We want our own painting robot arm for car body booths: a six-axis machine on its own stand beside the line, spraying solvent paint with a rotary bell. We're a specialist maker and sell through dealers, who install these in small and mid-size paint shops and look after them. A dealer's fitter must be able to change any motor in the booth with hand tools, without taking the arm apart. Plan on 200 a year.

It has to carry 20 kg at the wrist, with its centre 100 mm ahead of the tool flange, plus 30 kg of paint equipment on the forearm. Reach from the first axis to the tool flange: at least 2.5 m. Roofs pass at 1.9 m above the floor and it has to paint them from above. The three big joints should manage 100°/s, and the spray point should come back to within 2 mm. The atomizer's hoses and cables make a bundle about 50 mm across, and none of it may hang outside the arm, where it drips on wet paint. The booth is a zone 1 explosive atmosphere and gets wiped down with thinner, so IP65 as well. Supply is three-phase 380 V, 8 kW. The stand's foot goes on a pad of 1.0 × 0.9 m, and arm and stand together should stay under 1,300 kg so that the usual fork truck can place them.

Parts and labour should come to no more than €45,000 for arm and stand, or the dealers have no margin. We're machine builders with a machine shop and a welding bay. Nobody here can grind gear teeth, and at this volume there's no money for hardened moulds or dies.

# The design

**What the booth decides**

Two needs shape everything: no hose outside the arm, and no joint motor in contact with solvent vapour. So every joint must be hollow or have a duct past it, and every joint motor must sit in a closed chamber. The hardest static case is the arm stretched out level, with 20 kg ahead of the flange and 30 kg on the forearm.

**Reach and height**

The shoulder stands 260 mm ahead of axis 1. A lower arm of 1,100 mm and a forearm of 1,285 mm follow, and the wrist adds 163 mm when straight. Together that is 2.81 m from axis 1 to the flange.

A pedestal of 1,450 mm puts the shoulder 2,150 mm above the floor, 250 mm over the roofs, so the arm comes down on them from above. Its foot plate is 860 × 780 mm.

**A wrist that only twists its hoses**

An ordinary wrist has one tilting joint, which would open and close a hose bend of up to 120° at every stroke. I use three rolling axes set 60° apart instead. The hoses then pass two bends that always stay at 60°, and only twist. The tool can still turn 120° from the forearm's line.

The innermost gear tubes have a 70 mm bore. A PTFE liner and two nylon bends inside them leave 62 mm for the 50 mm bundle, and keep it off the turning gears. Between the two bends it runs bare through 54 mm of smooth tube, and after the second through 66 mm of smooth bore.

**Holding the arm up**

Axis 2 has a 4.4 kW servo motor on a cycloidal reducer of 159:1. At 80% efficiency it gives 28 × 159 × 0.8 = 3,560 N·m, and the reducer is rated for 4,900. The payload takes 20 × 9.81 × 2.65 = 520 N·m and the paint equipment 30 × 9.81 × 1.71 = 503 N·m. With the arm's own weight I estimate just under the full rating, still to be tested.

A counterweight would relieve the motor. But to balance only 1,600 N·m on a 0.5 m tail takes about 325 kg, which breaks the mass limit. So there is none, and the links beyond the shoulder are aluminium; iron would weigh 2.7 times as much.

Axis 3 is limited by its reducer to 1,600 N·m. Payload and paint equipment take 304 + 180 N·m of that. Axis 1 carries no weight in torque. It uses the same motor as axis 2, through a 32:134 gear pair and a hollow reducer, 149:1 in all. The harness rises through a guide tube of 90 mm bore in its middle.

The reducers' own bearings carry the links. The lower arm hangs on one side of the turret and the forearm on one side of the arm, which leaves the other side of each joint free for a flat cable duct with a lip seal.

**Lower arm**

Axis 1 bends this beam across its flat side. At 330 mm from the shoulder it is about 239 × 109 mm with 12 mm walls. If the whole peak torque of 7,750 N·m reached it, the stress would be about 30 MPa, and about 40 MPa at the access window. A356-T6 yields at about 165 MPa, but fatigue at the window's corners has still to be worked out.

**Wrist motors at the elbow**

Three 750 W motors with 10:1 gearboxes weigh about 16 kg. At the wrist they would load axis 3 with about 200 N·m and need another protected chamber, so they sit under the elbow. Idlers and three 22 mm shafts take the drive forward.

The shafts turn pinions of 17 teeth. One drives a ring gear of 112 teeth, the others two gears of 78 teeth on tubes, one inside the other. Angled gears carry axes 5 and 6 round the bends. Rated torques are 126, 88 and 88 N·m. The payload needs at most 56 N·m at axis 4 and 34 N·m at axis 5.

The price is wind-up. At a peak of 44 N·m a shaft twists about 0.8° over the 630 mm from gear to coupling, nearly 0.2° at axis 5. The aluminium forearm also grows more than the steel shafts, so each shaft's rear bearing slides in its seat, 0.5 mm off the floor.

**Vapour, thinner and paint**

All motor chambers are purged with air and held above booth pressure. The paint pump on the forearm stands outside them and is bought with an explosion-protected drive. Air enters at the connection box, and three tubes take it to the far ends of the big motors' covers. It leaves at the elbow through a valve with a flow switch. FKM gaskets and lip seals stand up to hydrocarbon thinners, but ketones and esters, common in paint thinner, swell them, so the outer gaskets and seal lips must be PTFE, which costs more and needs firmer clamping, by thicker flat covers and closer screws.

Paint and solvent hoses run in two conduits that are open to the outside at both ends, so a leak drains out of the chambers. Eight M25 glands bring the lines in. Clamps and holders grip the harness along its way, including both ends of each length that twists at axes 1 to 3. In the wrist the hoses only pass through guides.

**How the pieces are made at 200 a year**

With no dies, the large housings are sand castings, milled on their seats: cast iron for the base, ductile iron for the turret, A356 for the rest. Lower arm, elbow housing and forearm come from the foundry in temper T6, for the preload of their screws. Cores make the hollow links, and walls have draft.

The pedestal is welded from stock box section and 16 mm plate. Flat covers are laser-cut. The paint covers are 3 mm antistatic polypropylene, formed over a simple raised tool. Gears are cut here in 16MnCr5 and case-hardened; flank grinding goes to an outside firm. Motors, reducers, bearings, valves, pump and atomizer are bought.

**When axis 1 overruns**

Three degrees past each end of its ±120° range, a dog on the turret meets a buffer on a soft steel tube, 25 mm outside and 17 mm inside. The tube folds at about 66 kN. Over 42 mm that takes 2.8 kJ, against an estimated 2.7 kJ in the moving arm. A motor still driving pushes with 7.75 / 0.343 = 22.6 kN, so the tube must fold by at least 2.7 / (66 − 22.6) = 0.062 m. In proportion it grows from 76 to 112 mm, and as the connection box stands behind one of the two, both must grow toward the dog, which takes 6° off each end of the range; a press must show that they still fold and don't bow. The tube is then replaced. The stop's moment is 66 × 0.343 = 22.6 kN·m, about three times the motor's peak, so the lower arm is inspected too.

**Assembly and service**

Reducer 1 goes into the turret from below, then the base goes on to it, and the two are bolted to the pedestal. The connection box, motor 1, reducer 2, motor 2 and the lower arm follow. The elbow is built on a bench and hung on the arm, then come gear case, shafts and forearm. The wrist is built from the inside out, with a shim ground for each mesh, and slides on with its pinions in clamp couplings.

Motors 1, 2 and 3 each lie under a cover of their own. The wrist motors draw back off their gearboxes and come out through a service opening. A pilot and one diamond pin locate each link on its reducer, so a replacement reducer needs no fitting. The arm must be propped before motor 2 or 3 comes out, as its brake goes with it. Props slip, so both joints need a locking pin that holds the arm's full moment, and a close row of holes for it, as a dead motor can't drive the arm to a single one. None of the changes named here is in the model that follows; these pins, the hard stops, the seals, the approach from one side and the power cap hold up its release.

**Check against the brief**

- Reach: met, 2.81 m against 2.5 m.
- Roofs: met. The elbow rises to 3.25 m, 1.35 m above them, and wrist and atomizer hang at most 0.67 m below a level forearm.
- 20 kg and 30 kg: not shown, as the estimate leaves almost nothing spare at axis 2. The torques at axes 2 and 3 must be summed again from the links' real weights, and motor 2 must grow if they come out over. Then to be tested.
- 100°/s: the gearing gives 120°/s at up to 3,180 rpm, so axes 1 and 3 meet it. Axis 2 misses it when it lifts the full load at full reach, as the supply holds it back.
- 8 kW: missed if unlimited. Axis 2 at rated torque and full speed takes 28 N·m × 333 rad/s = 9.3 kW. Held to 8 kW, with about a tenth of that lost in amplifier and motor, it lifts at about 90°/s with nothing else moving, and only for short strokes, as that is more than the motor's continuous 4.4 kW. The controller must cap the robot's total there, pump and controls included; would 90°/s do for that lift, or can the supply give more?
- Return within 2 mm: missed at worst, and to be tested. Wrist play of 0.05°, 0.10° and 0.15° can add up to 1.7 mm at the bell, before wind-up and reducers. One arcminute in reducer 1, 2.8 m away with the tool turned aside, makes it 2.5 mm. Closer teeth could jam, so the controller must bring each axis to its point from the same side every time, which takes up the play alike.
- Hoses inside: met from the base to the atomizer, with 62 mm for a 50 mm bundle. The supply lines show only behind the base, where they enter.
- Zone 1, thinner and IP65: thinner is missed until the outer gaskets and seal lips are PTFE. Then all three are to be tested and certified.
- Pad: met, 860 × 780 mm on 1,000 × 900 mm. The four M20 anchors stand only 105 mm from its edge, so their hold must be worked out.
- Mass: about 1,130 kg by estimate against 1,300 kg, to be weighed. The base has threads for a fork truck's brackets, but the brackets have yet to be drawn.
- Motor change: met in layout, provided that axes 2 and 3 get their locking pins and that the spare for motor 1 comes with its pinion already shrunk on. To be tried by a fitter.
- €45,000: not costed, so parts and labour must be added up from quotes before release. Shared motors, sand castings, stock sections and simple forming tools serve it.

Weak spots that stay open:

- Only axis 1 has hard stops. The other axes rely on the controller and brakes. Axes 2 and 3 need buffered ones too, as an overrun could crush someone; their energy is to be worked out.
- The wrist axes can't all run at full speed the same way together: motor 6 would need about 10,000 rpm and has 5,000. The controller must hold the sum of their speeds to about 650°/s.
- Small voids are likely in the turret and elbow housing, so the first castings must be X-rayed, and the foundry must change their feeders where voids show.

design.py (build123d, millimetres) builds the pieces and their assembly, and ends with product, the parts list, where each made piece names the folder of its shop programs. Its other words: bodies: what moves as one, the first standing still; joins: how the copies of a body hold; joints: a tree, each at 0 in the pose drawn; loops: pins that close a linkage; couples: gears, screws, belts and cables; cables: drawn only; order: each copy with the way it comes from, and how far; show: about six seconds of the product at work; stands: false if it is held, hung or bolted down; mounted: what a wall, door or bench holds; carries: the load of its use; yearly: how many are made in a year; spec: the ratings, loads, sizes and flows of such a product; drives: what moves each axis; tools: tool points with their payload; tolerances: datums, sizes and fits that matter, by piece. Part 1 of 6:

FILE: design.py
"""Six-axis car body painting robot with a hollow triple-roll wrist, on its pedestal."""
import functools
import math
from typing import NamedTuple

from build123d import *


# Each link has X forward along it, Y to the robot's left and Z up. Turned pieces lie along Z.
PX, NX, PY, NY, PZ, NZ = (1, 0, 0), (-1, 0, 0), (0, 1, 0), (0, -1, 0), (0, 0, 1), (0, 0, -1)
PITCH = {3: 0.5, 4: 0.7, 5: 0.8, 6: 1, 8: 1.25, 10: 1.5, 12: 1.75, 16: 2, 20: 2.5, 25: 1.5}
CLEAR = {3: 3.4, 4: 4.5, 5: 5.5, 6: 6.6, 8: 9, 10: 11, 12: 13.5, 16: 17.5, 20: 22}
KEY_HEIGHT = {6: 2.5, 8: 3, 10: 3}  # DIN 6885 keys, over the shaft
DRILL_POINT = 140


def polar(r, n, start=0, about=(0, 0)):
    return at_angles(r, [start + 360 * k / n for k in range(n)], about)


def at_angles(r, angles, about=(0, 0)):
    return [(about[0] + r * math.cos(math.radians(a)), about[1] + r * math.sin(math.radians(a))) for a in angles]


def grid(first, second):
    return [(a, b) for a in first for b in second]


def both(*sizes):
    return [way * size for size in sizes for way in (1, -1)]


def across(axis, level):
    """The plane square to an axis. Its sketch coordinates are (y, z), (x, z) or (x, y)."""
    return {"X": Plane.YZ.offset(level), "Y": Plane.XZ.offset(-level), "Z": Plane.XY.offset(level)}[axis]


def axis_of(out):
    return "XYZ"[[abs(v) for v in out].index(1)]


def on(out, level, spots):
    """Places on the face at that level whose Z points out of it."""
    return [Plane(across(axis_of(out), level).from_local_coords(s), z_dir=out).location for s in spots]


def radial(r, z, angles):
    """Places round Z whose own Z points outward."""
    return [Rot(0, 0, a) * Pos(r, 0, z) * Rot(0, 90, 0) for a in angles]


def corners(points):
    """An outline from its corners (a, b, radius), counter-clockwise, as the circles that it runs round."""
    circles = []
    for before, (a, b, r), after in zip(points[-1:] + points[:-1], points, points[1:] + points[:1]):
        u, v = (Vector(p[0] - a, p[1] - b).normalized() for p in (before, after))
        centre = Vector(a, b) + (u + v) * (r / u.cross(v).length)
        circles.append((centre.X, centre.Y, r if u.cross(v).Z < 0 else -r))
    return circles


def oblong(a0, a1, b0, b1, r):
    return corners([(a0, b0, r), (a1, b0, r), (a1, b1, r), (a0, b1, r)])


def inset(circles, by):
    return [(a, b, r - by) for a, b, r in circles]


def outline(circles, plane=Plane.XY):
    """The face inside a taut line round circles (a, b, radius); a negative radius is a hollow corner."""
    if len(circles) == 1:
        return plane * Face(Wire(Edge.make_circle(circles[0][2], Plane(circles[0][:2]))))
    normals, edges = [], []
    for (a, b, r), (c, d, s) in zip(circles, circles[1:] + circles[:1]):
        normals.append(math.atan2(d - b, c - a) - math.acos((r - s) / math.hypot(c - a, d - b)))
    spot = lambda c, t: (c[0] + c[2] * math.cos(t), c[1] + c[2] * math.sin(t), 0)
    for k, c in enumerate(circles):
        turn = (normals[k] - normals[k - 1]) % math.tau - math.tau * (c[2] < 0)
        edges.append(Edge.make_three_point_arc(*(spot(c, normals[k - 1] + turn * f) for f in (0, 0.5, 1))))
        edges.append(Edge.make_line(spot(c, normals[k]), spot(circles[(k + 1) % len(circles)], normals[k])))
    return plane * Face(Wire(edges))


def about(centre, spots):
    return [(centre[0] + a, centre[1] + b) for a, b in spots]


def moved(circles, by):
    return [(a + by[0], b + by[1], r) for a, b, r in circles]


def blend(first, second, part):
    return [tuple(u + (v - u) * part for u, v in zip(a, b)) for a, b in zip(first, second)]


def block(circles, axis, start, end, draft=0, edge=0, top=None):
    """An outline drawn from start to end along an axis, with draft or to another outline, its far edge rounded."""
    with BuildPart() as drawn:
        if top and edge:
            back = math.copysign(edge, end - start)
            knee = blend(top, circles, back / (end - start))
            loft([outline(circles, across(axis, start)), outline(knee, across(axis, end - back))], ruled=True)
            loft([outline(blend(blend(knee, top, t), inset(top, edge * t), t), across(axis, end - back * (1 - t) ** 2)) for t in (0, 0.15, 0.3, 0.45, 0.6, 0.75, 0.9)])
        elif draft or top:
            loft([outline(circles, across(axis, start)), outline(top or inset(circles, abs(end - start) * math.tan(math.radians(draft))), across(axis, end))], ruled=True)
        else:
            extrude(outline(circles, across(axis, start)), abs(end - start), dir=across(axis, end).origin - across(axis, start).origin)
        if edge and not top:
            fillet(drawn.faces().sort_by(getattr(Axis, axis))[-(end > start)].edges(), edge)
    return drawn.part


def parted(circles, axis, low, parting, high, draft=1.2, edge=0):
    """A block with draft both ways from its parting."""
    with BuildPart() as drawn:
        add(block(circles, axis, parting, low, draft, edge))
        add(block(circles, axis, parting, high, draft, edge))
    return drawn.part


def section(points):
    """Half the section (r, z) of a turned piece."""
    return Face(Wire.make_polygon([(r, 0, z) for r, z in points]))


def ring(bore, d, z0, z1):
    return [(bore / 2, z0), (d / 2, z0), (d / 2, z1), (bore / 2, z1)]


def stepped(outer, inner, z0):
    """A section from the steps (diameter, to z) of its outside and of its bore, both starting at z0."""
    sides = []
    for steps in (outer, inner):
        starts = [z0] + [z for _, z in steps]
        sides.append([(d / 2, z) for (d, end), start in zip(steps, starts) for z in (start, end)])
    return sides[0] + sides[1][::-1]


def broken(points, c=0.4):
    """The section with a lead-in chamfer on each square outside edge."""
    out = []
    for p, q, s in zip(points[-1:] + points[:-1], points, points[1:] + points[:1]):
        u, v = Vector(p) - Vector(q), Vector(s) - Vector(q)
        if q[0] and u.normalized().cross(v.normalized()).Z < -0.99 and min(u.length, v.length) > 2.2 * c:
            out += [(q[0] + w.X * c, q[1] + w.Y * c) for w in (u.normalized(), v.normalized())]
        else:
            out.append(q)
    return out


class Holes(NamedTuple):
    """Holes at places on a face. kind: drill, tap or ream; head: a counterbore (d, depth); sink: a countersink's diameter; twist: made with a common twist drill and a hand reamer."""
    places: list
    d: float
    depth: float
    kind: str = "drill"
    blind: bool = False
    head: tuple = ()
    sink: float = 0
    twist: bool = False

    @property
    def pilot(self):
        return {"tap": math.floor(10 * (self.d - PITCH.get(self.d, 0)) + 0.51) / 10, "ream": round(self.d) - (0.2 if self.d < 13 else 0.5)}.get(self.kind, self.d)

    @property
    def drilled(self):
        return self.depth + self.blind * {"tap": 2 * PITCH.get(self.d, 0), "ream": 0.5 if self.twist else 1}.get(self.kind, 0)

    def cutter(self):
        r = self.d / 2
        mouth = [(self.head[0] / 2, 0), (self.head[0] / 2, -self.head[1]), (r, -self.head[1])] if self.head else [(self.sink / 2, 0), (r, r - self.sink / 2)] if self.sink else [(r, 0)]
        rest = [(self.pilot / 2, -self.depth), (self.pilot / 2, -self.drilled)] if self.drilled > self.depth else []
        tip = self.drilled + self.blind * self.pilot / 2 / math.tan(math.radians((118 if self.twist else DRILL_POINT) / 2))
        return Solid.revolve(section([(0, 0.5), (mouth[0][0], 0.5), *mouth[bool(self.head) or not self.sink:], (r, -self.depth), *rest, (0, -tip)]), 360, Axis.Z)

    def cutters(self):
        return [place * self.cutter() for place in self.places]

    def heads(self):
        """Where the screws' heads bear."""
        return [place * Pos(0, 0, -self.head[1] if self.head else -0.3 * bool(self.sink)) for place in self.places]


class Seat(NamedTuple):
    """A round seat or bore cut from the side out, down to floor; an island leaves a spigot standing.

    cored: the hole that is there before; rough: a wider one above the floor; open: nothing stands round it; mouth: how far over the floor it has a lead-in."""
    out: tuple
    floor: float
    height: float
    d: float
    spots: tuple = ((0, 0),)
    island: float = 0
    cored: float = 0
    rough: float = 0
    open: bool = False
    fit: bool = False
    mouth: float = 0

    @property
    def lead_in(self):
        return 1 if self.d > 40 else 0.5

    def cutters(self):
        r, c = self.d / 2, self.lead_in
        face = section(ring(self.island, self.d, 0, self.height))
        if self.mouth:
            face = (face + section([(0, self.mouth - 2 * c), (r - c, self.mouth - 2 * c), (r + 2 * c, self.mouth + c), (0, self.mouth + c)])).face()
        return [place * Solid.revolve(face, 360, Axis.Z) for place in on(self.out, self.floor, self.spots)]


class Pad(NamedTuple):
    """A face milled flat from the side out, within an outline; rim: only so wide a band of it is there."""
    out: tuple
    floor: float
    circles: list
    rim: float = 0
    stock: float = 3

    def cutters(self):
        return [block(inset(self.circles, -3), axis_of(self.out), self.floor, self.floor + sum(self.out) * (self.stock + 1))]


class Pocket(NamedTuple):
    """A pocket of that outline, cut from the side out down to floor."""
    out: tuple
    floor: float
    height: float
    circles: list

    def cutters(self):
        return [block(self.circles, axis_of(self.out), self.floor, self.floor + sum(self.out) * self.height)]


class Groove(NamedTuple):
    """A groove of diameter d in a round of diameter skin."""
    d: float
    skin: float
    z0: float
    z1: float

    def cutters(self):
        past = self.skin + math.copysign(1, self.skin - self.d)
        return [Solid.revolve(section(ring(*sorted((self.d, past)), self.z0, self.z1)), 360, Axis.Z)]


class Ground(NamedTuple):
    """A journal or a bore that is ground after hardening."""
    d: float
    z0: float
    z1: float
    inside: bool = True


class Thread(NamedTuple):
    """A fine thread that is cut on the lathe."""
    d: float
    z0: float
    z1: float
    male: bool = True
    pitch: float = 1


class Sheet(NamedTuple):
    """A flat piece lying on z = 0: its outline, the openings cut with it, the holes drilled afterwards and the chamfer of its cut edges."""
    circles: list
    t: float
    openings: list = []
    drilled: list = []
    edge: float = 0


def disc(r, about=(0, 0)):
    return [(*about, r)]


def eyes(spots, size):
    """Clearance holes as openings in a sheet."""
    return [disc(CLEAR[size] / 2, spot) for spot in spots]


def machine(*cuts):
    for cut in cuts:
        add(cut.cutters(), mode=Mode.SUBTRACT)


def clearance(out, level, spots, size, depth, head=()):
    return Holes(on(out, level, spots), CLEAR[size], depth, head=head)


def dowelled(out, level, spots, d, depth, blind=True):
    return Holes(on(out, level, spots), d, depth, "ream", blind)


def gauge_hole(place, depth=6):
    """One of the two parallel holes that a two-pin gauge spans when an axis stands at its zero."""
    return Holes([place], GAUGE_D, depth, "ream", True, twist=True)


def countersunk(places, size, depth):
    """For ISO 10642 heads, 0.3 under the face."""
    return Holes(places, CLEAR[size], depth, sink=2.24 * size + 0.6)


def tapped(out, level, spots, size, depth, blind=True):
    return Holes(on(out, level, spots), size, depth, "tap", blind)


class Gear(NamedTuple):
    """Involute teeth of 20 degrees from z0 to z1, one tooth on +X."""
    module: float
    teeth: int
    z0: float
    z1: float
    backlash: float = 0.1

    @property
    def r(self):
        return self.module * self.teeth / 2

    @property
    def tip(self):
        return 2 * (self.r + self.module)


def half_tooth(r, pitch_r, thickness):
    """Half the angle that an involute tooth takes at radius r."""
    involute = lambda a: math.tan(a) - a
    base = pitch_r * math.cos(math.radians(20))
    return thickness / 2 / pitch_r + involute(math.radians(20)) - involute(math.acos(min(base / r, 1)))


def toothed(gear, inside=False):
    """The outline of a spur gear; inside: the room within an internal gear."""
    m = gear.module
    low, high = (gear.r - m, gear.r + 1.25 * m) if inside else (gear.r - 1.25 * m, gear.r + m + 0.01)
    thickness = math.pi * m / 2 + (gear.backlash if inside else -gear.backlash)
    start = max(low, gear.r * math.cos(math.radians(20)))
    flank = [(r, half_tooth(r, gear.r, thickness)) for r in (start, 0.6 * start + 0.4 * high, high)]
    spot = lambda r, a: (r * math.cos(a), r * math.sin(a), 0)
    edges, step = [], math.tau / gear.teeth
    for k in range(gear.teeth):
        for way in (-1, 1):
            edges.append(Edge.make_three_point_arc(*(spot(r, k * step + way * a) for r, a in flank)))
            if start > low:
                edges.append(Edge.make_line(*(spot(r, k * step + way * flank[0][1]) for r in (low, start))))
        edges.append(Edge.make_line(spot(high, k * step - flank[-1][1]), spot(high, k * step + flank[-1][1])))
        edges.append(Edge.make_line(spot(low, k * step + flank[0][1]), spot(low, (k + 1) * step - flank[0][1])))
    return Face(Wire(edges))


def cut_teeth(gear):
    with BuildPart() as gaps:
        extrude(outline([(0, 0, gear.tip / 2 + 1)], across("Z", gear.z0)), gear.z1 - gear.z0, dir=PZ)
        extrude(across("Z", gear.z0) * toothed(gear), gear.z1 - gear.z0, dir=PZ, mode=Mode.SUBTRACT)
    add(gaps.part, mode=Mode.SUBTRACT)


def meshed(turn, driver, driven, toward):
    """How far a gear is turned to mesh with one that is turned by turn, and from which it lies at the angle toward."""
    return toward + 180 + 180 / driven.teeth - (turn - toward) * driver.teeth / driven.teeth


def bar(x0, x1, y0, y1, z0, z1):
    return Solid.make_box(x1 - x0, y1 - y0, z1 - z0, Plane((x0, y0, z0)))


class Cover(NamedTuple):
    """A cast cover whose flange lies on a gasket on the face at level."""
    out: tuple
    level: float
    flange: list
    rim: float
    top: list
    height: float
    edge: float
    spots: list
    size: int
    wall: float = 5

    def at(self, height):
        return self.level + sum(self.out) * (GASKET_GAP + height)

    @property
    def opening(self):
        return inset(self.flange, self.rim + self.wall)

    @property
    def holes(self):
        top = COVER_FLANGE + SPOT_RUN_OUT
        return clearance(self.out, self.at(top), self.spots, self.size, top, (SPOT_D, SPOT_RUN_OUT + SPOT_DEPTH))

    @property
    def threads(self):
        return tapped(self.out, self.level, self.spots, self.size, 2 * self.size + 2)

    @property
    def gasket(self):
        return Sheet(self.flange, GASKET_T, [self.opening, *eyes(self.spots, self.size)])

    @property
    def face(self):
        return Pad(tuple(-v for v in self.out), self.at(0), self.flange, self.rim + self.wall, COVER_STOCK)


# ---------------------------------------------------------------- Sizes: axes and pose
PEDESTAL_H = 1450
SHOULDER = (260, 700)  # ahead of axis 1, above the mounting face
LOWER_ARM = 1100
FOREARM = 1285  # elbow to where axes 4 and 5 cross
WRIST_LINK = 130  # on to where axes 5 and 6 cross
OBLIQUE = 60
SWING, LEAN, DROOP = 12, 43.5, 28.5  # turret from straight ahead, lower arm from upright, forearm below level
ROLL_4, ROLL_5, ROLL_6 = -15, -52.5, 18
STOCK, COVER_STOCK = 3, 2.5  # for machining, on castings
COVER_FLANGE = 8
SPOT_D, SPOT_DEPTH, SPOT_RUN_OUT = 12, 1.5, 5  # spot faces under the covers' screws, which run out in the foot of the wall
EDGE_BREAK, PLATE_EDGE = 0.3, 1  # chamfers on milled and on plasma-cut edges that a hand meets
GASKET_T, GASKET_GAP = 1.2, 1  # free and fitted
PLUG_D, PLUG_L = 8, 8  # flush plugs, in whose place a grease nipple is screwed
DRAIN_L = 6  # thread of the plugs with a collar
GAUGE_D = 6  # mastering holes, reamed in pairs with the robot on its setting stand
CLAMP_BORE, CLAMP_T, CLAMP_REACH = 76, 3, 50  # the harness is gripped at both ends of each length that twists
COLLAR_T, COLLAR_EAR, HOLDER_BORE, HOLDER_H, HOLDER_SCREWS = 14, 10, 62, 36, both(25)
LINK_DOWEL_D, LINK_DOWEL_L, LINK_DOWEL_ANGLE = 10, 20, 120  # a pilot centres each link on its reducer, and one diamond pin, shut in between two blind holes, clocks it
DIAMOND = [(4, 0), (0, 7), (-4, 0), (0, -7)]  # the relief of the pin's head, which leaves two lands across the line to the pilot

# ---------------------------------------------------------------- Sizes: pedestal
POST, POST_WALL, POST_R = 177.8, 6.35, 12  # the nearest stock box section
POST_X, POST_Y = 241, 201
TIE, TIE_WALL, TIE_R = 95.25, 4.76, 9  # the nearest stock box section
TIE_HEIGHTS = (368, 933)
PLATE_T = 15.88
FOOT_PLATE = oblong(-430, 430, -390, 390, 30)
ANCHOR_SPOTS = grid(both(385), both(345))  # M20 floor anchors
ANCHORS = Holes(on(PZ, PLATE_T, ANCHOR_SPOTS), CLEAR[20], PLATE_T, sink=CLEAR[20] + 2 * PLATE_EDGE)
TOP_PLATE, TOP_Z = oblong(-336, 336, -296, 296, 12), 1296
RISER, RISER_WALL, RISER_R = 469.9, 9.53, 16
RISER_H = PEDESTAL_H - PLATE_T - TOP_Z
MOUNT_PLATE = oblong(-340, 340, -325, 325, 40)
BASE_BOLTS = grid(both(272), both(215))
MOUNT_HOLES = clearance(PZ, PLATE_T, BASE_BOLTS, 20, PLATE_T)
TRUNK_W, TRUNK_H, TRUNK_L, TRUNK_WALL, TRUNK_X = 88.9, 127, 360, 3, 287


# ---------------------------------------------------------------- Sizes: bought drives
class Motor(NamedTuple):
    """An AC servo motor, its flange at z = 0 and its shaft toward +Z."""
    square: float
    pilot: float
    circle: float
    bolt: int
    flange: float
    stator: float
    brake: float
    length: float
    shaft: float
    shaft_l: float
    key: float

    @property
    def spots(self):
        return polar(self.circle / 2, 4, 45)

    @property
    def plan(self):
        return oblong(*both(-self.square / 2, -self.square / 2), 0.15 * self.square)

    @property
    def plugs(self):
        """The mouths of its power plug and its encoder plug: at the back of a small motor, else on its side."""
        if self.square < 100:
            return on(NZ, -self.length - 10, grid(both(12), (0,)))
        return [radial(self.square / 2 + 2, z, (0,))[0] for z in (-(self.stator + self.brake) / 2, -(self.brake + self.length) / 2)]


class Reducer(NamedTuple):
    """A cycloidal reducer with its own main bearings and lip seal, its output face at z = 0 and its input toward -Z."""
    carrier: float
    case: float
    flange: float
    flange_from: float
    flange_to: float
    length: float
    bore: float
    case_spots: list
    case_bolt: int
    output_spots: list
    output_bolt: int

    @property
    def dowel_spots(self):
        return at_angles(math.hypot(*self.output_spots[0]), [LINK_DOWEL_ANGLE])


MAIN_MOTOR = Motor(176, 114.3, 200, 12, 18, 150, 205, 245, 32, 58, 10)  # 4.4 kW, axes 1 and 2
ELBOW_MOTOR = Motor(130, 110, 145, 8, 12, 150, 195, 235, 24, 55, 8)  # 3 kW
WRIST_MOTOR = Motor(80, 70, 90, 6, 8, 92, 130, 160, 19, 35, 6)  # 750 W
GEARBOX_D, GEARBOX_L, GEARBOX_PILOT, GEARBOX_SHAFT, GEARBOX_SHAFT_L, GEARBOX_RATIO = 80, 94, 60, 20, 42, 10
GEARBOX_CLAMP = (-13, 13)  # the screw of its clamping hub, beside the axis and ahead of the motor's flange
GEARBOX_TURN = 90  # the key hole to that screw looks up into the housing, within reach of the service opening
GEARBOX_SPOTS = polar(35, 4, 45)
REDUCER_1 = Reducer(320, 353, 440, 45, 85, 104, 138, polar(205, 12, 15), 12, polar(124, 9, 20), 16)  # RV-320C size
REDUCER_2 = Reducer(240, 270, 325, 85, 115, 137, 60, polar(150, 12, 15), 12, polar(95, 12, 15), 16)  # RV-500N size
REDUCER_3 = Reducer(150, 172, 238, 19, 44, 104, 44, polar(107, 12, 15), 10, polar(58, 12, 15), 12)  # RV-160N size
RATIO_1, RATIO_2, RATIO_3 = 35.61, 159, 156
REDUCER_TORQUE = {1: 3136, 2: 4900, 3: 1600}  # rated, N m

# ---------------------------------------------------------------- Sizes: base
BASE_R, BASE_H, BASE_WALL = 323, 238, 11
BASE_DECK, BASE_HAUNCH = 22, 46  # the deck under reducer 1 bears the robot's whole tilting moment
FOOT, FOOT_T, FOOT_RELIEF = oblong(-318, 318, -325, 325, 75), 25, 3
NECK_X, NECK_W, NECK_H = -352, 150, 212
NECK_WINDOW = oblong(-75, 75, 70, 170, 25)
CARRIER_Z, BASE_BOSS_Z, BASE_BOSS_R = 255, 222, 168
GUIDE_D, GUIDE_BORE, GUIDE_COLLAR, GUIDE_TOP = 100, 90, 106, 426
GUIDE_CONE_D, GUIDE_CONE_L = 94.5, 6  # the ISO 6194 lead-in, which opens the lip of the seal of axis 1
FLOOR_OPENING, FLOOR_PLATE_R, FLOOR_Z, FLOOR_T = 160, 190, 12, 3.04
FLOOR_SPOTS = polar(177, 8, 22.5)
BASE_CLAMP_X, HARNESS_Z = -95, 111
DRAIN_1_AT, DRAIN_1_Z, DRAIN_1_BOSS_Y = (113, 0), 120, -296  # the old grease of reducer 1 leaves under a crank, and by a tube through the far wall
BOX_SPOTS = grid(both(115), (66, 184))
# Three degrees past each end of the range of axis 1 the dog meets a buffer on a soft steel tube, which folds up at about 66 kN and takes 2.8 kJ
DOG_ANGLE, STOP_SPREAD, STOP_R, STOP_Z = 24, 136, 343, 227
STOP_TUBE_D, STOP_TUBE_BORE, STOP_TUBE_L, STOP_TUBE_FLOOR, BUFFER_L = 25, 17, 76, 6, 8
STOP_FACE = (STOP_TUBE_L + BUFFER_L) / 2
STOP_LUG = [(300, STOP_FACE, 4), (359, STOP_FACE, 3), (338, 92, 8), (290, 92, 4)]
STOP_PIN_D, STOP_PIN_L, STOP_PIN_DEPTH = 16, 40, 18  # it takes the blow from the dog into the turret
BASE_FOOT_HOLES = clearance(PZ, FOOT_T, BASE_BOLTS, 20, FOOT_T, (40, 1))
BASE_CARRIER_HOLES = clearance(NZ, BASE_BOSS_Z, REDUCER_1.output_spots, 16, CARRIER_Z + STOCK - BASE_BOSS_Z)
BASE_TOOLING_HOLES = Holes(on(PZ, FOOT_T, grid(both(245), both(262))), 8, FOOT_T, "ream", sink=9)  # for dowels, whose holes in the mounting plate are reamed on site
FORK_HOLES = tapped(PY, 325, [(x, 13) for x in (-85, 0, 85)], 10, 14)._replace(sink=11)  # for the transport brackets
BASE_DRAFT = 1.2  # the upright walls lean in, to leave the sand
SIDE_PLATE, SIDE_PLATE_T = oblong(-22, 22, -70, 70, 4), 1.52
SIDE_PLATE_AT = Pos(-316, NECK_W, FOOT_RELIEF) * Rot(BASE_DRAFT - 90, 0, 0) * Pos(0, -124, 0)
SIDE_PLATE_SPOTS = grid((0,), both(60))
ZERO_1_ANGLE, ZERO_PLATE, ZERO_PLATE_T, ZERO_PLATE_SPOTS = 16, oblong(-18, 18, -12, 12, 2), 3.04, grid(both(11), (0,))  # it keeps paint out of the base's gauge hole
ZERO_PLATE_AT = Rot(0, 0, ZERO_1_ANGLE) * Pos(BASE_R - 1, 0, FOOT_RELIEF) * Rot(0, 90 - BASE_DRAFT, 0) * Pos(-217, 0, 0) * Rot(0, 0, 90)
STOP_FRAMES = {way: Rot(0, 0, DOG_ANGLE + way * STOP_SPREAD) for way in (1, -1)}
STOP_SEATS = [frame * Pos(STOP_R, way * STOP_FACE, BASE_H) * Rot(way * (90 - BASE_DRAFT), 0, 0) * Pos(0, way * (STOP_Z - BASE_H), 0) for way, frame in STOP_FRAMES.items()]
DOG, DOG_H, DOG_SPOTS, DOG_PIN_AT = oblong(330, 361.75, -35, 35, 2), 30, grid((346,), both(20)), (346, 0)
BOX_L, BOX_WALL, BOX_LID_T = 196, 7, 4.76
BOX = corners([(-200, 28, 24), (200, 28, 24), (200, 204, 30), (155, 241, 30), (-155, 241, 30), (-200, 204, 30)])
BOX_FRONT = NECK_X - GASKET_GAP
BOX_REAR = BOX_FRONT - BOX_L
BOX_FLOOR = BOX_FRONT - 10
BOX_LID_SPOTS = grid(both(190), (60, 185)) + grid(both(45), (38, 231))
GLAND_Z, GLAND_PAD = 28, (-55, 170)
GLAND_SPOTS = grid((-500, -435), (140, 85, 30, -25))  # four cables; air, the intrinsically safe cables and two conduits
TERMINAL_PLATE, TERMINAL_T = oblong(-170, 170, 52, 216, 42), 6.35
TERMINAL_X = BOX_FLOOR - TERMINAL_T
STRIP_SPOTS, PURGE_SPOTS = grid(both(92), (198,)), grid((-135,), (82, 168))
BOARD_AT, BOARD_W, BOARD_H, BOARD_T, BOARD_POST = (125, 125), 70, 96, 1.6, 14  # encoder battery board
BOARD_SPOTS, CELL_HOLDER_SPOTS = grid(both(30), both(43)), [(-23.24, 6), (23.24, -6)]  # its own screws, and the rivets of its Keystone 2460 cell holder

# ---------------------------------------------------------------- Sizes: turret
SKIRT_Z, SKIRT_R, SKIRT_H, DRUM_R, DECK_Z, TURRET_WALL = 245, 362, 27, 340, 420, 11
SKIRT_RIM = SKIRT_Z - 2
TURRET_TOP, TURRET_SIDE, TURRET_FAR, TURRET_REAR, TURRET_FRONT = 640, 258, 195, -425, 70
SADDLE_X, SADDLE_Z = 235, 515
BRACKET_Y, RING_R = -85, 186
CABLE_LOBE = (125, 548, 48)
BRACKET = [(*SHOULDER, RING_R + 3), (45, 560, 40), (45, 345, 30), (290, 335, 30), (372, 385, 30), (438, 545, -30)]
CASE_SEAT_Z = CARRIER_Z + REDUCER_1.flange_to
CHAMBER_Z = CASE_SEAT_Z + 31
CENTRE_WHEEL = Gear(2.5, 134, 128, 148)  # heights above the reducer's output face
MOTOR_PINION = Gear(2.5, 32, 30, 56)
MOTOR_1_X, MOTOR_1_Z = -(CENTRE_WHEEL.r + MOTOR_PINION.r), 435
CENTRE_SPOTS = polar(88, 6, 30)
CENTRE_BORE = Ground(150, CENTRE_WHEEL.z0, CENTRE_WHEEL.z1 - 9)
CENTRE_PROFILE = broken(stepped([(CENTRE_WHEEL.tip, CENTRE_WHEEL.z1)], [(CENTRE_BORE.d, CENTRE_BORE.z1), (300, CENTRE_WHEEL.z1)], CENTRE_WHEEL.z0))
CENTRE_HOLES = clearance(PZ, CENTRE_BORE.z1, CENTRE_SPOTS, 8, 11)
PINION_BORE = Ground(MAIN_MOTOR.shaft - 0.04, 6, MOTOR_PINION.z1)  # shrunk on, and keyed
PINION_PROFILE = broken(stepped([(52, MOTOR_PINION.z0), (MOTOR_PINION.tip, MOTOR_PINION.z1)], [(PINION_BORE.d, PINION_BORE.z1)], PINION_BORE.z0))
OUTPUT_2_Y = 45
CASE_2_Y = OUTPUT_2_Y - REDUCER_2.flange_from
ADAPTER_2_T, ADAPTER_2_D, MOTOR_2_Y = 14, 280, -118
DUCT_WINDOW = oblong(-62, 38, 482, 572, 25)
DUCT_SPOTS = [(-70, 478), (-70, 576), (52, 478), (52, 572)]
DUCT_DOWELS = grid((-72, 52), (527,))  # reamed through duct and turret while a setting ring centres the spigot in the arm
HUMP = Cover(PZ, TURRET_TOP + 4, oblong(-412, -88, -128, 128, 88), 16, oblong(-372, -122, -92, 92, 62), 186, 30,
             grid((-320, -180), both(120)) + grid((-404, -96), both(38)), 6)
NAME_PLATE = Sheet(oblong(-312, -188, 6, 56, 4), 0.76)
MOTOR_2_COVER = Cover(NY, BRACKET_Y, [(*SHOULDER, RING_R), CABLE_LOBE, (335, 555, 58)], 16, [(*SHOULDER, 128), (200, 578, 52), (322, 577, 56)], 290, 28,
                      at_angles(177, (-10, 40, 90, 135, 180), SHOULDER) + [(98, 520), (230, 506), (367, 516)], 6)
ZERO_BLOCK, ZERO_BLOCK_H = oblong(268, 308, 55, 125, 3), 48
ZERO_SPOTS, ZERO_DOWELS, ZERO_2_AT = [(288, 70), (288, 110)], [(275, 62), (301, 118)], (288, 90)  # the gauge of axis 2 stands in the block, and its pin rises into the hub
COLLAR_SPOTS, COLLAR_Z = grid((0,), both(90)), 430
GREASE_1_SPOTS, GREASE_2_R, GREASE_3_R = [(95, -180), (170, -115)], 112, 76  # where each reducer is filled and vented

# ---------------------------------------------------------------- Sizes: lower arm and cable ducts
ARM_FAR, ARM_PARTING, ARM_NEAR, ARM_EDGE = 143, 200, 258, 26
ARM_WALL = 12  # axis 1 bends the beam across its flat side at every stroke
HUB_R, HUB_FAR, ELBOW_HUB_R = 168, 4, 114
BEAM_FAR = ARM_FAR + 6  # the raw side of the beam stands back from the screw heads of the forearm, which sweep past it
ARM_ROWS = [(60, -136, 148, 14), (150, -112, 154, 52), (240, -94, 156, 118), (330, -82, 157, BEAM_FAR), (420, -74, 158, BEAM_FAR), (510, -69, 158, BEAM_FAR),
            (600, -66, 157, BEAM_FAR), (690, -63, 154, BEAM_FAR), (780, -60, 149, BEAM_FAR), (870, -57, 141, BEAM_FAR), (960, -55, 130, BEAM_FAR), (1050, -54, 114, BEAM_FAR), (1140, -53, 92, BEAM_FAR)]  # x, front, back, far side
OUTPUT_3_Y = ARM_FAR + 3
WEB_2_Y, WEB_3_Y = OUTPUT_2_Y + 20, OUTPUT_3_Y + 16
SEAL_2, SEAL_3 = (220, 250, 15), (130, 160, 12)  # bore, outside, width
TRACK_WALL, TRACK_PAST = 4, 4  # the hard rings on which these seals run, and how far they stand through them
ARM_WINDOW = oblong(400, 600, -14, 50, 25)
ARM_CLAMP_X, ARM_EARTH_AT, ARM_HOLDERS = 50, (20, -30), (730, 970)  # on the web of the shoulder hub, and along the beam
ZERO_2_Z, ZERO_3_Y = SHOULDER[0] - ZERO_2_AT[0], (155, 118)  # gauge holes: in the shoulder hub; in the elbow hub and the housing
WINDOW_Y, WINDOW_PAD, WINDOW_T = ARM_FAR - 3, oblong(333, 680, -40, 94, 40), 3.04
GUARD = Cover(NY, WINDOW_Y - WINDOW_T, oblong(335, 678, -74, 92, 40), 14, oblong(353, 500, -57, 25, 20), 100, 14, grid((390, 635), (84.5,)) + grid((342.5, 670.5), (0,)), 5, 9)
DUCT_Y, DUCT_T = ARM_NEAR + 4, 20
DUCT = [(SHOULDER[0] + 8, SHOULDER[1], 148), (10, 648, -32), (-70, 584, 30), (-70, 470, 30), (205, 520, 80)]
DUCT_PAD = oblong(-96, TURRET_FRONT - 6, 452, 602, 24)
DUCT_LID = Cover(PY, DUCT_Y + DUCT_T, [(*SHOULDER, 102), (15, 642, -32), (-68, 582, 28), (-68, 472, 28), (128, 484, 40)], 11,
                 [(*SHOULDER, 66), (35, 640, -42), (-62, 578, 14), (-62, 476, 14), (112, 478, 16)], 40, 10,
                 at_angles(96.5, (-25, 50, 135), SHOULDER) + [(-30, 604.5), (-90.5, 527), (-30, 449.5), (125, 449.5)], 5)
TUBE_AT, TUBE_D, TUBE_BORE, TUBE_FLANGE, TUBE_SPIGOT = (198, 84), 104, 78, 134, 90
TEARDROP = [(0, 0, 110), (*TUBE_AT, 55)]
TEARDROP_LID = Cover(PY, DUCT_Y + DUCT_T - 4, inset(TEARDROP, 2), 11, [(0, 0, 80), (192, 81, 27)], 42, 14,
                     at_angles(102.5, (105, 203, 301)) + at_angles(47.5, (93, -47), TUBE_AT), 5)
TUBE_SPOTS, TUBE_FLANGE_SPOTS = at_angles(45.5, (58, 178, 228, -12), TUBE_AT), polar(60, 4, 45, TUBE_AT)
TUBE_DOWELS, TUBE_FLANGE_DOWEL = at_angles(45.5, (23, 203), TUBE_AT), at_angles(60, (0,), TUBE_AT)  # reamed like those of the shoulder duct

# ---------------------------------------------------------------- Sizes: elbow housing and wrist drive
HOUSING_W, HOUSING_WALL, HOUSING_TOP, HOUSING_FRONT, HOUSING_SEAM = 140, 8, 158, 268, -162
HOUSING_R = 150
BULGE_ROWS = [(-135, 52, -340, 42), (-30, 114, -336, 42), (35, 133, -334, 42), (160, 133, -310, 52), (HOUSING_FRONT + STOCK + 1, 133, -271, 68)]  # x, half width, bottom, corner
HATCH_Y = 135
HATCH, HATCH_T = corners([(58, -284, 12), (250, -224, 12), (250, -168, 6), (58, -168, 6)]), 3.04
HATCH_SPOTS = [(68, -178), (240, -178), (240, -218), (68, -268)]
HATCH_OPENING, EXHAUST_AT = corners([(80, -254, 8), (226, -212, 8), (226, -186, 8), (80, -186, 8)]), (165, -204)
# The way to the wrist motors, their plugs and the junction block, on the far side. A motor is drawn back off its gearbox and lifted out sideways
SERVICE = corners([(-65, -284, 28), (58, -284, 40), (250, -224, 28), (250, -20, 28), (141, -20, 28), (141, -66, 10), (66, -141, 10), (-65, -141, 28)])
SERVICE_OPENING = inset(SERVICE, 20)
SERVICE_SPOTS = [(-49, -268), (55, -273), (150, -244), (236, -213), (240, -125), (234, -36), (157, -36), (111, -110), (45, -151), (-49, -157)]
HOUSING_HOLDER_Y = 92
CASE_3_Y = OUTPUT_3_Y - REDUCER_3.flange_to
ADAPTER_3_T, ADAPTER_3_D, MOTOR_3_Y = 12, 192, 20
MOTOR_3_COVER = Cover(NY, -HOUSING_W, oblong(-136, 136, -136, 136, 120), 15, oblong(-102, 102, -102, 102, 50), 150, 25, grid(both(128.5), (0,)) + grid((0,), both(128.5)), 6)
CASE_FRONT, CASE_FLOOR = 314, 280  # gear case
FRONT_OUTLINE = corners([(-HOUSING_W, -269, 74), (0, -272, 200), (HOUSING_W, -269, 74), (HOUSING_W, HOUSING_TOP - 3, 14), (0, HOUSING_TOP, 200), (-HOUSING_W, HOUSING_TOP - 3, 14)])
JUNCTION_SPOTS = grid((154, 226), (-61,))
ROOT_SPOTS = grid(both(116), (-55, 35, 112))
LOW_SPOTS = grid(both(72), (-246,))
HOSE_PORT, HOSE_PORT_D = (0, 78), 72
BULKHEAD_SPOTS, BULKHEAD_T = polar(21, 3, 60, HOSE_PORT), 14  # where the two conduits and the air hose leave the purged chamber through glands
# The flanks of all hardened gears are ground after the quench, and those of the three overhung pinions crowned by 0.012; the plans cut them to size
WRIST_PLAY = 0.015  # off each tooth of the wrist's trains: 0.05, 0.10 and 0.15 degrees at axes 4, 5 and 6
PINION = Gear(1.5, 17, 0, 14, WRIST_PLAY)
TUBE_GEAR_6, TUBE_GEAR_5, RING_GEAR = (Gear(1.5, teeth, z, z + 12, WRIST_PLAY) for teeth, z in ((78, -203), (78, -189), (112, -175)))
SHAFT_R = PINION.r + TUBE_GEAR_5.r
SHAFT_ANGLE = {4: 0, 5: 55, 6: -55}  # from straight down
DRIVE_GEAR, IDLER = Gear(2, 24, 0, 13, WRIST_PLAY), Gear(2, 48, -6.5, 6.5, WRIST_PLAY)
DRIVE_GEAR_L, GEAR_MID, IDLER_Z = 29, (CASE_FLOOR + CASE_FRONT) / 2, -8
TRAIN_ANGLES = {4: (0, 0), 5: (-5, 24), 6: (5, -24)}  # shaft to idler, idler to motor


def downward(start, distance, angle):
    return start[0] + distance * math.sin(math.radians(angle)), start[1] - distance * math.cos(math.radians(angle))


SHAFT_AT = {k: downward((0, 0), SHAFT_R, a) for k, a in SHAFT_ANGLE.items()}
IDLER_AT = {k: downward(SHAFT_AT[k], DRIVE_GEAR.r + IDLER.r, a[0]) for k, a in TRAIN_ANGLES.items()}
MOTOR_AT = {k: downward(IDLER_AT[k], DRIVE_GEAR.r + IDLER.r, a[1]) for k, a in TRAIN_ANGLES.items()}
JOURNAL_D, NEEDLE_JOURNAL_D, BEARING_SEAT = 15.012, 20.012, 31.98  # for the 3002 and NKI2016 bearings: m5 and N7
DRIVE_GEAR_BORE, IDLER_BORE = Ground(GEARBOX_SHAFT - 0.03, 0, DRIVE_GEAR_L), Ground(BEARING_SEAT, IDLER.z0, IDLER.z1)
DRIVE_GEAR_PROFILE = broken(stepped([(DRIVE_GEAR.tip, DRIVE_GEAR.z1), (30, DRIVE_GEAR_L)], [(DRIVE_GEAR_BORE.d, DRIVE_GEAR_L)], 0))
IDLER_PROFILE = broken(stepped([(IDLER.tip, IDLER.z1), (40, IDLER.z1 + 2)], [(IDLER_BORE.d, IDLER_BORE.z1), (28, IDLER.z1 + 2)], IDLER.z0))
IDLER_PIN_D = 11.99  # pressed into the gear case and a sliding fit in the forearm, which these three pins locate
IDLER_PIN_PROFILE = broken(stepped([(IDLER_PIN_D, -17), (JOURNAL_D, IDLER_Z + IDLER.z1), (19, 17), (IDLER_PIN_D, 24)], [(0, 24)], -24), 0.6)
COUPLING_X, COUPLING_BORE, COUPLING_D, COUPLING_L = 951, 15, 34, 50  # rigid clamp couplings, which take each pinion at any angle and without play
DRIVE_SHAFT_D, DRIVE_SHAFT_END, SHAFT_END_D = 22.225, COUPLING_X - 0.5, COUPLING_BORE - 0.02
DRIVE_SHAFT_NECK = COUPLING_X - COUPLING_L / 2 - 1  # a cone before it leads the shaft through its seal
DRIVE_SHAFT_PROFILE = broken(stepped([(17.012, CASE_FLOOR), (GEARBOX_SHAFT, GEAR_MID + DRIVE_GEAR_L / 2), (DRIVE_SHAFT_D, DRIVE_SHAFT_NECK - 6)], [], CASE_FLOOR - 7)
                             + [(9.5, DRIVE_SHAFT_NECK), (SHAFT_END_D / 2, DRIVE_SHAFT_NECK), (SHAFT_END_D / 2, DRIVE_SHAFT_END), (0, DRIVE_SHAFT_END), (0, CASE_FLOOR - 7)])
# The rear bearing of each drive shaft floats, as the aluminium forearm grows more than the steel: it slides in an H7 seat, and is drawn off its floor before the coupling is tightened
FLOAT_SEAT, FLOAT_ROOM = 30.01, 0.5
KEY_W, KEY_L = 6, 22  # DIN 6885 A
SHAFT_SEAL = (DRIVE_SHAFT_D, 35, 6.35)

# ---------------------------------------------------------------- Sizes: forearm and its covers
BEAM_W, BEAM_TOP, BEAM_BOTTOM, BEAM_WALL, BEAM_END = 88, 18, -104, 7, 1026
ROOT_W, ROOT_FRONT, ROOT_BOTTOM, CREASE_X, KNEE_X = 137, 334, -168, 525, 615
WRIST_R, END_WALL = 101, 22
SHELL_END = BEAM_END - END_WALL - 2
DECK, DECK_T = oblong(352, 860, -87, 87, 8), 6.35
DECK_SPOTS = grid((365, 520, 680, 840), both(77))
DECK_TOP = BEAM_TOP + DECK_T
CHANGER_SPOTS, PUMP_SPOTS, REGULATOR_SPOTS = grid((415, 535), both(40)), grid((615, 715), both(46)), grid((810,), both(36))
PANEL_T, PANEL_BEND, SEAM = 3, 10, 0.3
PANEL_SPOTS = grid((560, 780, 985), (-13,)) + grid((560, 985), (-66,))
PANEL_EDGE = (-166, -103, -80)  # its lower edge at the root, the crease and the wrist
SHELL_T, SHELL_EDGE = 3, 42
SHELL_GAP = 2  # along the ridge, for the scatter of the two formed halves
SHELL_ROWS = [(CREASE_X, 275), (640, 275), (690, 271), (725, 256), (810, 200), (870, 154), (915, 127), (960, 111), (SHELL_END, 104)]  # x, top
SHELL_SPOTS = grid((560, 780, 985), (9,))
ROOT_SIDE_SPOTS = grid((323,), (55, 100))
ROOT_PANEL_SPOTS = grid((323,), (-20, -145))
HOOD_ROWS = [(58, 80, 172), (95, 90, 215), (135, 100, 248), (180, 110, 267), (215, 117, 272), (CASE_FRONT - 1, ROOT_W, 272)]  # x, half width, top
HOOD_PAD_Z, HOOD_REAR = HOUSING_TOP + 1, 50
HOOD_POST_SPOTS = grid((252,), both(45))
SOLENOID_PORT, SOLENOID_PORT_D = (203, 0), 25
SOLENOID_SPOTS = grid(SOLENOID_PORT[:1], both(55))
PROCESS_PORT = (158, 0)  # the gland of the cables to the pump and the cascade

# ---------------------------------------------------------------- Sizes: wrist, along axis 4 from its crossing with axis 5, and along each later axis from its crossing with the one before
WRIST_BORE = 70
SHIM_T = 0.46  # as drawn; each shim is ground to suit, and sets a mesh or a preload
CLAMP_GAP = 0.2  # under each flange that clamps a bearing's ring, so that its screws bear on the ring; filled with sealant


class Nose(NamedTuple):
    """The end of a tube that takes a bevel gear: from its journal's shoulder a relief, then the thread."""
    shoulder: float
    relief: Groove
    thread: Thread
    end: float


class Bevel(NamedTuple):
    """One of a pair of equal straight bevel gears with stub teeth, its apex at the origin and its hub toward -Z.

    Its hub is a nut: centred on the tube's journal, it clamps a shim and the inner ring that starts at ring_z. Four pins, reamed in once it is tight, lock it and carry the torque."""
    teeth: int
    face: float
    bore: float
    journal: float
    hub: float
    ring_z: float
    back_z: float
    module: float = 4
    addendum: float = 2.8
    dedendum: float = 4.5
    backlash: float = WRIST_PLAY

    @property
    def cone(self):
        return self.module * self.teeth / 2 / math.sin(math.radians(90 - OBLIQUE / 2))

    @property
    def pin_z(self):
        return self.ring_z + 4.5

    @property
    def pilot(self):
        return Ground(self.journal + 0.02, self.ring_z + SHIM_T, self.ring_z + 10)

    @property
    def thread(self):
        return Thread(self.journal - 2, self.pilot.z1, self.pilot.z1 + 6, False)

    @property
    def relief(self):
        return Groove(self.thread.d + 0.4, self.thread.d, self.thread.z1, self.thread.z1 + 2)

    def nose(self, apex=0, way=1):
        """For a gear whose apex is at that height of the tube, and whose teeth look up (1) or down (-1)."""
        shoulder, start, end = (apex + way * (self.ring_z + length) for length in (9.5, 11.5, 17))
        d = self.thread.d
        return Nose(shoulder, Groove(d - 1.5, d, *sorted((shoulder, start))), Thread(d, *sorted((start, end))), end)

    def spot(self, height, scale=1):
        """(r, z) at that height over the pitch cone, on the back cone scaled toward the apex."""
        s, c = math.sin(math.radians(90 - OBLIQUE / 2)), math.cos(math.radians(90 - OBLIQUE / 2))
        return scale * (self.cone * s + height * c), scale * (height * s - self.cone * c)

    @property
    def toe(self):
        return self.spot(self.addendum, 1 - self.face / self.cone)

    @property
    def throat(self):
        return Ground(self.bore, self.relief.z1, self.toe[1] - (self.toe[0] - self.bore / 2) * 0.9)

    @property
    def profile(self):
        heel, (seat, hub_z, seat_z, _) = self.spot(self.addendum), self.pilot
        return [(seat / 2 + 0.4, hub_z), (self.hub / 2, hub_z), (self.hub / 2, self.back_z), (heel[0], self.back_z), heel, self.toe, (self.bore / 2, self.throat.z1),
                (self.bore / 2, self.relief.z1), (self.thread.d / 2, self.relief.z1), (self.thread.d / 2, seat_z), (seat / 2, seat_z), (seat / 2, hub_z + 0.4)]


SMALL_BEVEL = Bevel(23, 7.5, WRIST_BORE, 80, 88, -54, -35)
LARGE_BEVEL = Bevel(30, 8, 99, 105, 115, -56, -42)
SMALL_SHIM, LARGE_SHIM = (Sheet(disc(d / 2), SHIM_T, [disc(bevel.journal / 2 + 0.15)]) for bevel, d in ((SMALL_BEVEL, 86), (LARGE_BEVEL, 115)))
PIN_D, PIN_L, PIN_ANGLES = 4, 8, (0, 90, 180, 270)
BEARINGS = {"3002": (15, 32, 13), "NKI2016": (20, 32, 16), "6903": (17, 30, 7), "K08008": (80, 96, 8), "61821": (105, 130, 13), "RA15008": (150, 166, 8), "RB11012": (110, 135, 12)}
SEAL_1, SEAL_4, SEAL_5, SEAL_6 = (GUIDE_D, 125, 12), (160, 176, 8), (120, 140, 7), (85, 100, 7)
TUBE_SEAL, PINION_SEAL = (80, 100, 7), (20, 28, 6)  # they close the wrist's grease toward the hoses and the forearm

INPUT_REAR, INPUT_FRONT, INPUT_COLLAR, INPUT_D, TUBE_SEAL_Z = BEAM_END - FOREARM, -205.5, -247, 184, -222
INPUT_SPIGOT = INPUT_D - 0.03  # it centres the three pinions on their gears
SIX = (27.5, 90, 150, 210, 270, 332.5)  # angles from straight down that miss the three shafts
INPUT_PROFILE = broken(stepped([(2 * WRIST_R, INPUT_COLLAR), (INPUT_SPIGOT, INPUT_FRONT)],
                               [(84.5, INPUT_REAR + 11.2), (WRIST_BORE, TUBE_SEAL_Z - 5), (84, TUBE_SEAL_Z), (TUBE_SEAL[1], INPUT_FRONT)], INPUT_REAR))
INPUT_SPOTS, INPUT_DOWEL_SPOTS = at_angles(58, SIX), at_angles(72, (120, 240))
WRIST_DOWEL_SLIP = 6.02  # these dowels are pressed into the input flange, and slide into the forearm
PINION_SPOTS = at_angles(SHAFT_R, SHAFT_ANGLE.values())
KEEPER_SPOTS, KEEPER_D, KEEPER_T = at_angles(78, [a + 16.3 for a in SHAFT_ANGLE.values()]), 15, 1.2  # washers that lap the needle bearings
NEEDLE_Z = INPUT_FRONT - BEARINGS["NKI2016"][2]
PINION_SEAL_Z = NEEDLE_Z - 1 - PINION_SEAL[2]
PINION_Z = {4: RING_GEAR.z0 - 1, 5: TUBE_GEAR_5.z0 - 1, 6: TUBE_GEAR_6.z0 - 1}
PINION_TAIL, CLIP_Z, CLIP_T = COUPLING_X + 0.5 - FOREARM, INPUT_REAR - 1.1, 1
CLIP_GROOVE = Groove(14.3, 15, CLIP_Z, INPUT_REAR)  # for a DIN 471 circlip of 15
TAIL_JOURNAL, REAR_JOURNAL = Ground(SHAFT_END_D, PINION_TAIL, CLIP_Z, False), Ground(JOURNAL_D, CLIP_GROOVE.z1, INPUT_REAR + 13, False)
FRONT_JOURNAL = Ground(NEEDLE_JOURNAL_D, PINION_SEAL_Z - 1, INPUT_FRONT, False)

HOUSING_SCREW_Z, NECK_SCREW_Z, ROLL_RING = -232, -68, (-130, -122)  # the last: the two faces of the bearing of axis 4
CLAMP_FACE = ROLL_RING[0] + CLAMP_GAP
WRIST_HOUSING_PROFILE = broken([(INPUT_D / 2, INPUT_COLLAR), (WRIST_R, INPUT_COLLAR), (WRIST_R, -220), (96, -104), (92, -100), (88, -100), (88, -108),
                                (81, -108), (81, ROLL_RING[1]), (83, ROLL_RING[1]), (83, CLAMP_FACE), (INPUT_D / 2, CLAMP_FACE)])
CLAMP_PROFILE, CLAMP_SPOTS = broken(ring(161, 183, -135, ROLL_RING[0])), polar(87, 8, 22.5)
HUB_4_REAR, HUB_4_BAND, NECK_Z = -143, 174, -82  # the band shows between the housing and the first segment

HUB_4_JOURNAL, HUB_4_TRACK, HUB_4_SPIGOT = Ground(BEARINGS["RA15008"][0], HUB_4_REAR, ROLL_RING[1], False), Ground(SEAL_4[0], -114, -98, False), Ground(150.03, NECK_Z, -52, False)
HUB_4_SEATS = Ground(129.98, HUB_4_REAR, HUB_4_REAR + 13), Ground(129.98, LARGE_BEVEL.ring_z - 13, HUB_4_SPIGOT.z1)
HUB_4_PROFILE = broken(stepped([(HUB_4_JOURNAL.d, HUB_4_JOURNAL.z1), (156, -120)], [], HUB_4_REAR) + stepped([(HUB_4_TRACK.d, HUB_4_TRACK.z1), (HUB_4_BAND, NECK_Z), (HUB_4_SPIGOT.d, HUB_4_SPIGOT.z1)], [], HUB_4_TRACK.z0)
                       + stepped([], [(HUB_4_SEATS[0].d, HUB_4_SEATS[0].z1), (122, HUB_4_SEATS[1].z0), (HUB_4_SEATS[1].d, HUB_4_SEATS[1].z1)], HUB_4_REAR))
GEAR_FLANGE_SPOTS, GEAR_FLANGE_DOWELS = at_angles(70, [a for a in range(0, 360, 30) if a % 180]), polar(70, 2)
RING_BORE, RING_D = 2 * (RING_GEAR.r - 0.75 * RING_GEAR.module), 181  # short teeth, which clear the pinion's roots
RING_SEAT, RING_PIN_Z = Ground(173, RING_GEAR.z1, -149), -155  # wider than the teeth's roots, so that the broach passes right through
RING_GEAR_PROFILE = broken(stepped([(RING_D, RING_SEAT.z1)], [(RING_BORE, RING_GEAR.z1), (RING_SEAT.d, RING_SEAT.z1)], RING_GEAR.z0))
GEAR_FLANGE_WEB = (-150, HUB_4_REAR - CLAMP_GAP)  # it carries the ring gear, shrunk on and pinned, and clamps the inner ring of axis 4
GEAR_FLANGE_PROFILE = broken(stepped([(RING_SEAT.d + 0.08, RING_SEAT.z1), (RING_D, GEAR_FLANGE_WEB[1]), (156, ROLL_RING[0])],
                                     [(164, GEAR_FLANGE_WEB[0]), (124, GEAR_FLANGE_WEB[1]), (HUB_4_JOURNAL.d + 0.07, ROLL_RING[0])], -160))

THIN_SEAT, THIN_SHOULDER, THIN_W = 95.98, 91, BEARINGS["K08008"][2]  # for the thin angular contact bearings, which stand back to back
PAIR_Z = (-SMALL_BEVEL.ring_z, WRIST_LINK + SMALL_BEVEL.ring_z - THIN_W)  # where each ring of a close pair starts
SPACER_RING_PROFILE = broken(ring(80.1, 86, PAIR_Z[0] + THIN_W, PAIR_Z[1]), 0.2)  # its length gives the pair its preload
TUBE_5_NOSE, TUBE_6_NOSE, HUB_5_NOSE = LARGE_BEVEL.nose(), SMALL_BEVEL.nose(), LARGE_BEVEL.nose(way=-1)
REAR_NOSE, FRONT_NOSE = SMALL_BEVEL.nose(way=-1), SMALL_BEVEL.nose(WRIST_LINK)
TUBE_6_RINGS = (-180, SMALL_BEVEL.ring_z - THIN_W)
TUBE_5_JOURNALS = Ground(105, TUBE_GEAR_5.z0, HUB_4_SEATS[1].z0 - 4, False), Ground(105, HUB_4_SEATS[1].z0, TUBE_5_NOSE.shoulder, False)
TUBE_6_JOURNALS = Ground(80, TUBE_SEAL_Z - 1, TUBE_6_RINGS[1] - 4, False), Ground(80, TUBE_6_RINGS[1], TUBE_6_NOSE.shoulder, False)
TUBE_5_PROFILE = broken(stepped([(105, TUBE_5_JOURNALS[0].z1), (111, TUBE_5_JOURNALS[1].z0), (105, TUBE_5_NOSE.shoulder), (TUBE_5_NOSE.thread.d, TUBE_5_NOSE.end)],
                                [(THIN_SEAT, TUBE_6_RINGS[0] + THIN_W), (THIN_SHOULDER, TUBE_6_RINGS[1]), (THIN_SEAT, TUBE_5_NOSE.end)], TUBE_GEAR_5.z0))
TUBE_6_PROFILE = broken([(39, TUBE_SEAL_Z - 4)] + stepped([(80, TUBE_6_JOURNALS[0].z1), (85, TUBE_6_JOURNALS[1].z0), (80, TUBE_6_NOSE.shoulder), (TUBE_6_NOSE.thread.d, TUBE_6_NOSE.end)], [], TUBE_6_JOURNALS[0].z0)
                        + stepped([], [(WRIST_BORE, TUBE_6_NOSE.end)], TUBE_SEAL_Z - 4))
GEAR_5_BORE, GEAR_6_BORE = Ground(105.02, TUBE_GEAR_5.z0, HUB_4_REAR - SHIM_T), Ground(80.02, -213, TUBE_6_RINGS[0] - SHIM_T)
GEAR_5_PIN_Z, GEAR_6_PIN_Z = -153, -208
GEAR_5_PROFILE = broken(stepped([(TUBE_GEAR_5.tip, TUBE_GEAR_5.z1), (113, GEAR_5_BORE.z1)], [(GEAR_5_BORE.d, GEAR_5_BORE.z1)], GEAR_5_BORE.z0))
GEAR_6_PROFILE = broken(stepped([(90, TUBE_GEAR_6.z0), (TUBE_GEAR_6.tip, TUBE_GEAR_6.z1), (86, GEAR_6_BORE.z1)], [(GEAR_6_BORE.d, GEAR_6_BORE.z1)], GEAR_6_BORE.z0))

BEND_RING = (-LARGE_BEVEL.ring_z, BEARINGS["RB11012"][2] - LARGE_BEVEL.ring_z)  # the two faces of the bearing of axis 5
SEGMENT_1_R, SEGMENT_1_BEND, SEGMENT_1_MOUTH, RETAINER_TOP = 86, 98, 70, 81
SEAL_5_Z = RETAINER_TOP - SEAL_5[2]
HUB_5_ROUNDS = (Ground(105, HUB_5_NOSE.shoulder, BEND_RING[0] + 0.3, False), Ground(BEARINGS["RB11012"][0], BEND_RING[0] + 0.3, BEND_RING[1], False), Ground(SEAL_5[0], BEND_RING[1], RETAINER_TOP + 1, False),
                Ground(THIN_SEAT, HUB_5_NOSE.end, PAIR_Z[0] + THIN_W), Ground(THIN_SEAT, PAIR_Z[1], 96.5))
HUB_5_PROFILE = broken(stepped([(HUB_5_NOSE.thread.d, HUB_5_NOSE.shoulder), *((d, z1) for d, _, z1, _ in HUB_5_ROUNDS[:3]), (109.9, HUB_5_ROUNDS[4].z1)],
                               [(THIN_SEAT, PAIR_Z[0] + THIN_W), (THIN_SHOULDER, PAIR_Z[1]), (THIN_SEAT, HUB_5_ROUNDS[4].z1)], HUB_5_NOSE.end))
MID_TUBE_PROFILE = broken(stepped([(REAR_NOSE.thread.d, REAR_NOSE.shoulder), (80, FRONT_NOSE.shoulder), (FRONT_NOSE.thread.d, FRONT_NOSE.end)], [(WRIST_BORE, FRONT_NOSE.end)], REAR_NOSE.end))
RETAINER_PROFILE = broken(stepped([(134.9, SEGMENT_1_MOUTH + CLAMP_GAP), (2 * SEGMENT_1_R + 2, RETAINER_TOP)], [(127, SEAL_5_Z), (SEAL_5[1], RETAINER_TOP)], BEND_RING[1]), 0.6)
RETAINER_SPOTS = polar(78, 8, 22.5)
SEGMENT_2_R, SEGMENT_2_BEND, SEGMENT_2_REAR, SEGMENT_2_MOUTH = 64, 70, RETAINER_TOP + 1 - WRIST_LINK, 72
SEGMENT_2_ANGLES, HUB_SCREW_Z, SLEEVE_SCREW_Z, SLEEVE_REAR, SEAL_6_Z = (45, 135, 225, 315), 89.5, WRIST_LINK / 2, 52.5, 78
SLEEVE_PROFILE = broken(stepped([(109.9, SEGMENT_2_MOUTH), (2 * SEGMENT_2_R, 85)], [(THIN_SEAT, PAIR_Z[0] + THIN_W), (THIN_SHOULDER, PAIR_Z[1]), (THIN_SEAT, SEAL_6_Z), (SEAL_6[1], 85)], SLEEVE_REAR))
TOOL_Z, TOOL_D, TOOL_SPOTS, TOOL_DOWEL = 98, 120, polar(50, 8, 0), at_angles(50, (22.5,))  # tool flange: 8 x M6 on 100, one dowel of 6
FLANGE_JOURNAL, FLANGE_TRACK = Ground(80, REAR_NOSE.shoulder, PAIR_Z[1] + THIN_W, False), Ground(SEAL_6[0], PAIR_Z[1] + THIN_W, 86, False)
FLANGE_PROFILE = broken(stepped([(REAR_NOSE.thread.d, REAR_NOSE.shoulder), (FLANGE_JOURNAL.d, FLANGE_JOURNAL.z1), (FLANGE_TRACK.d, FLANGE_TRACK.z1), (TOOL_D, TOOL_Z)], [(WRIST_BORE, TOOL_Z)], REAR_NOSE.end))
GAUGE_ANGLES = {4: 270, 5: 270, 6: 292.5}  # on the far side, with the wrist at its zero
ADAPTER_END, ADAPTER_D, ADAPTER_SCREW_Z = 130, 116, 121
ATOMIZER_ADAPTER_PROFILE = broken(stepped([(ADAPTER_D, ADAPTER_END)], [(WRIST_BORE, 104), (84, ADAPTER_END)], TOOL_Z), 0.8)
ATOMIZER_D, ATOMIZER_L, HEAD_ANGLE, HEAD_D, HEAD_L, SHROUD_L, BELL_L = 104, 380, 45, 92, 72, 152, 164  # a bought bell atomizer
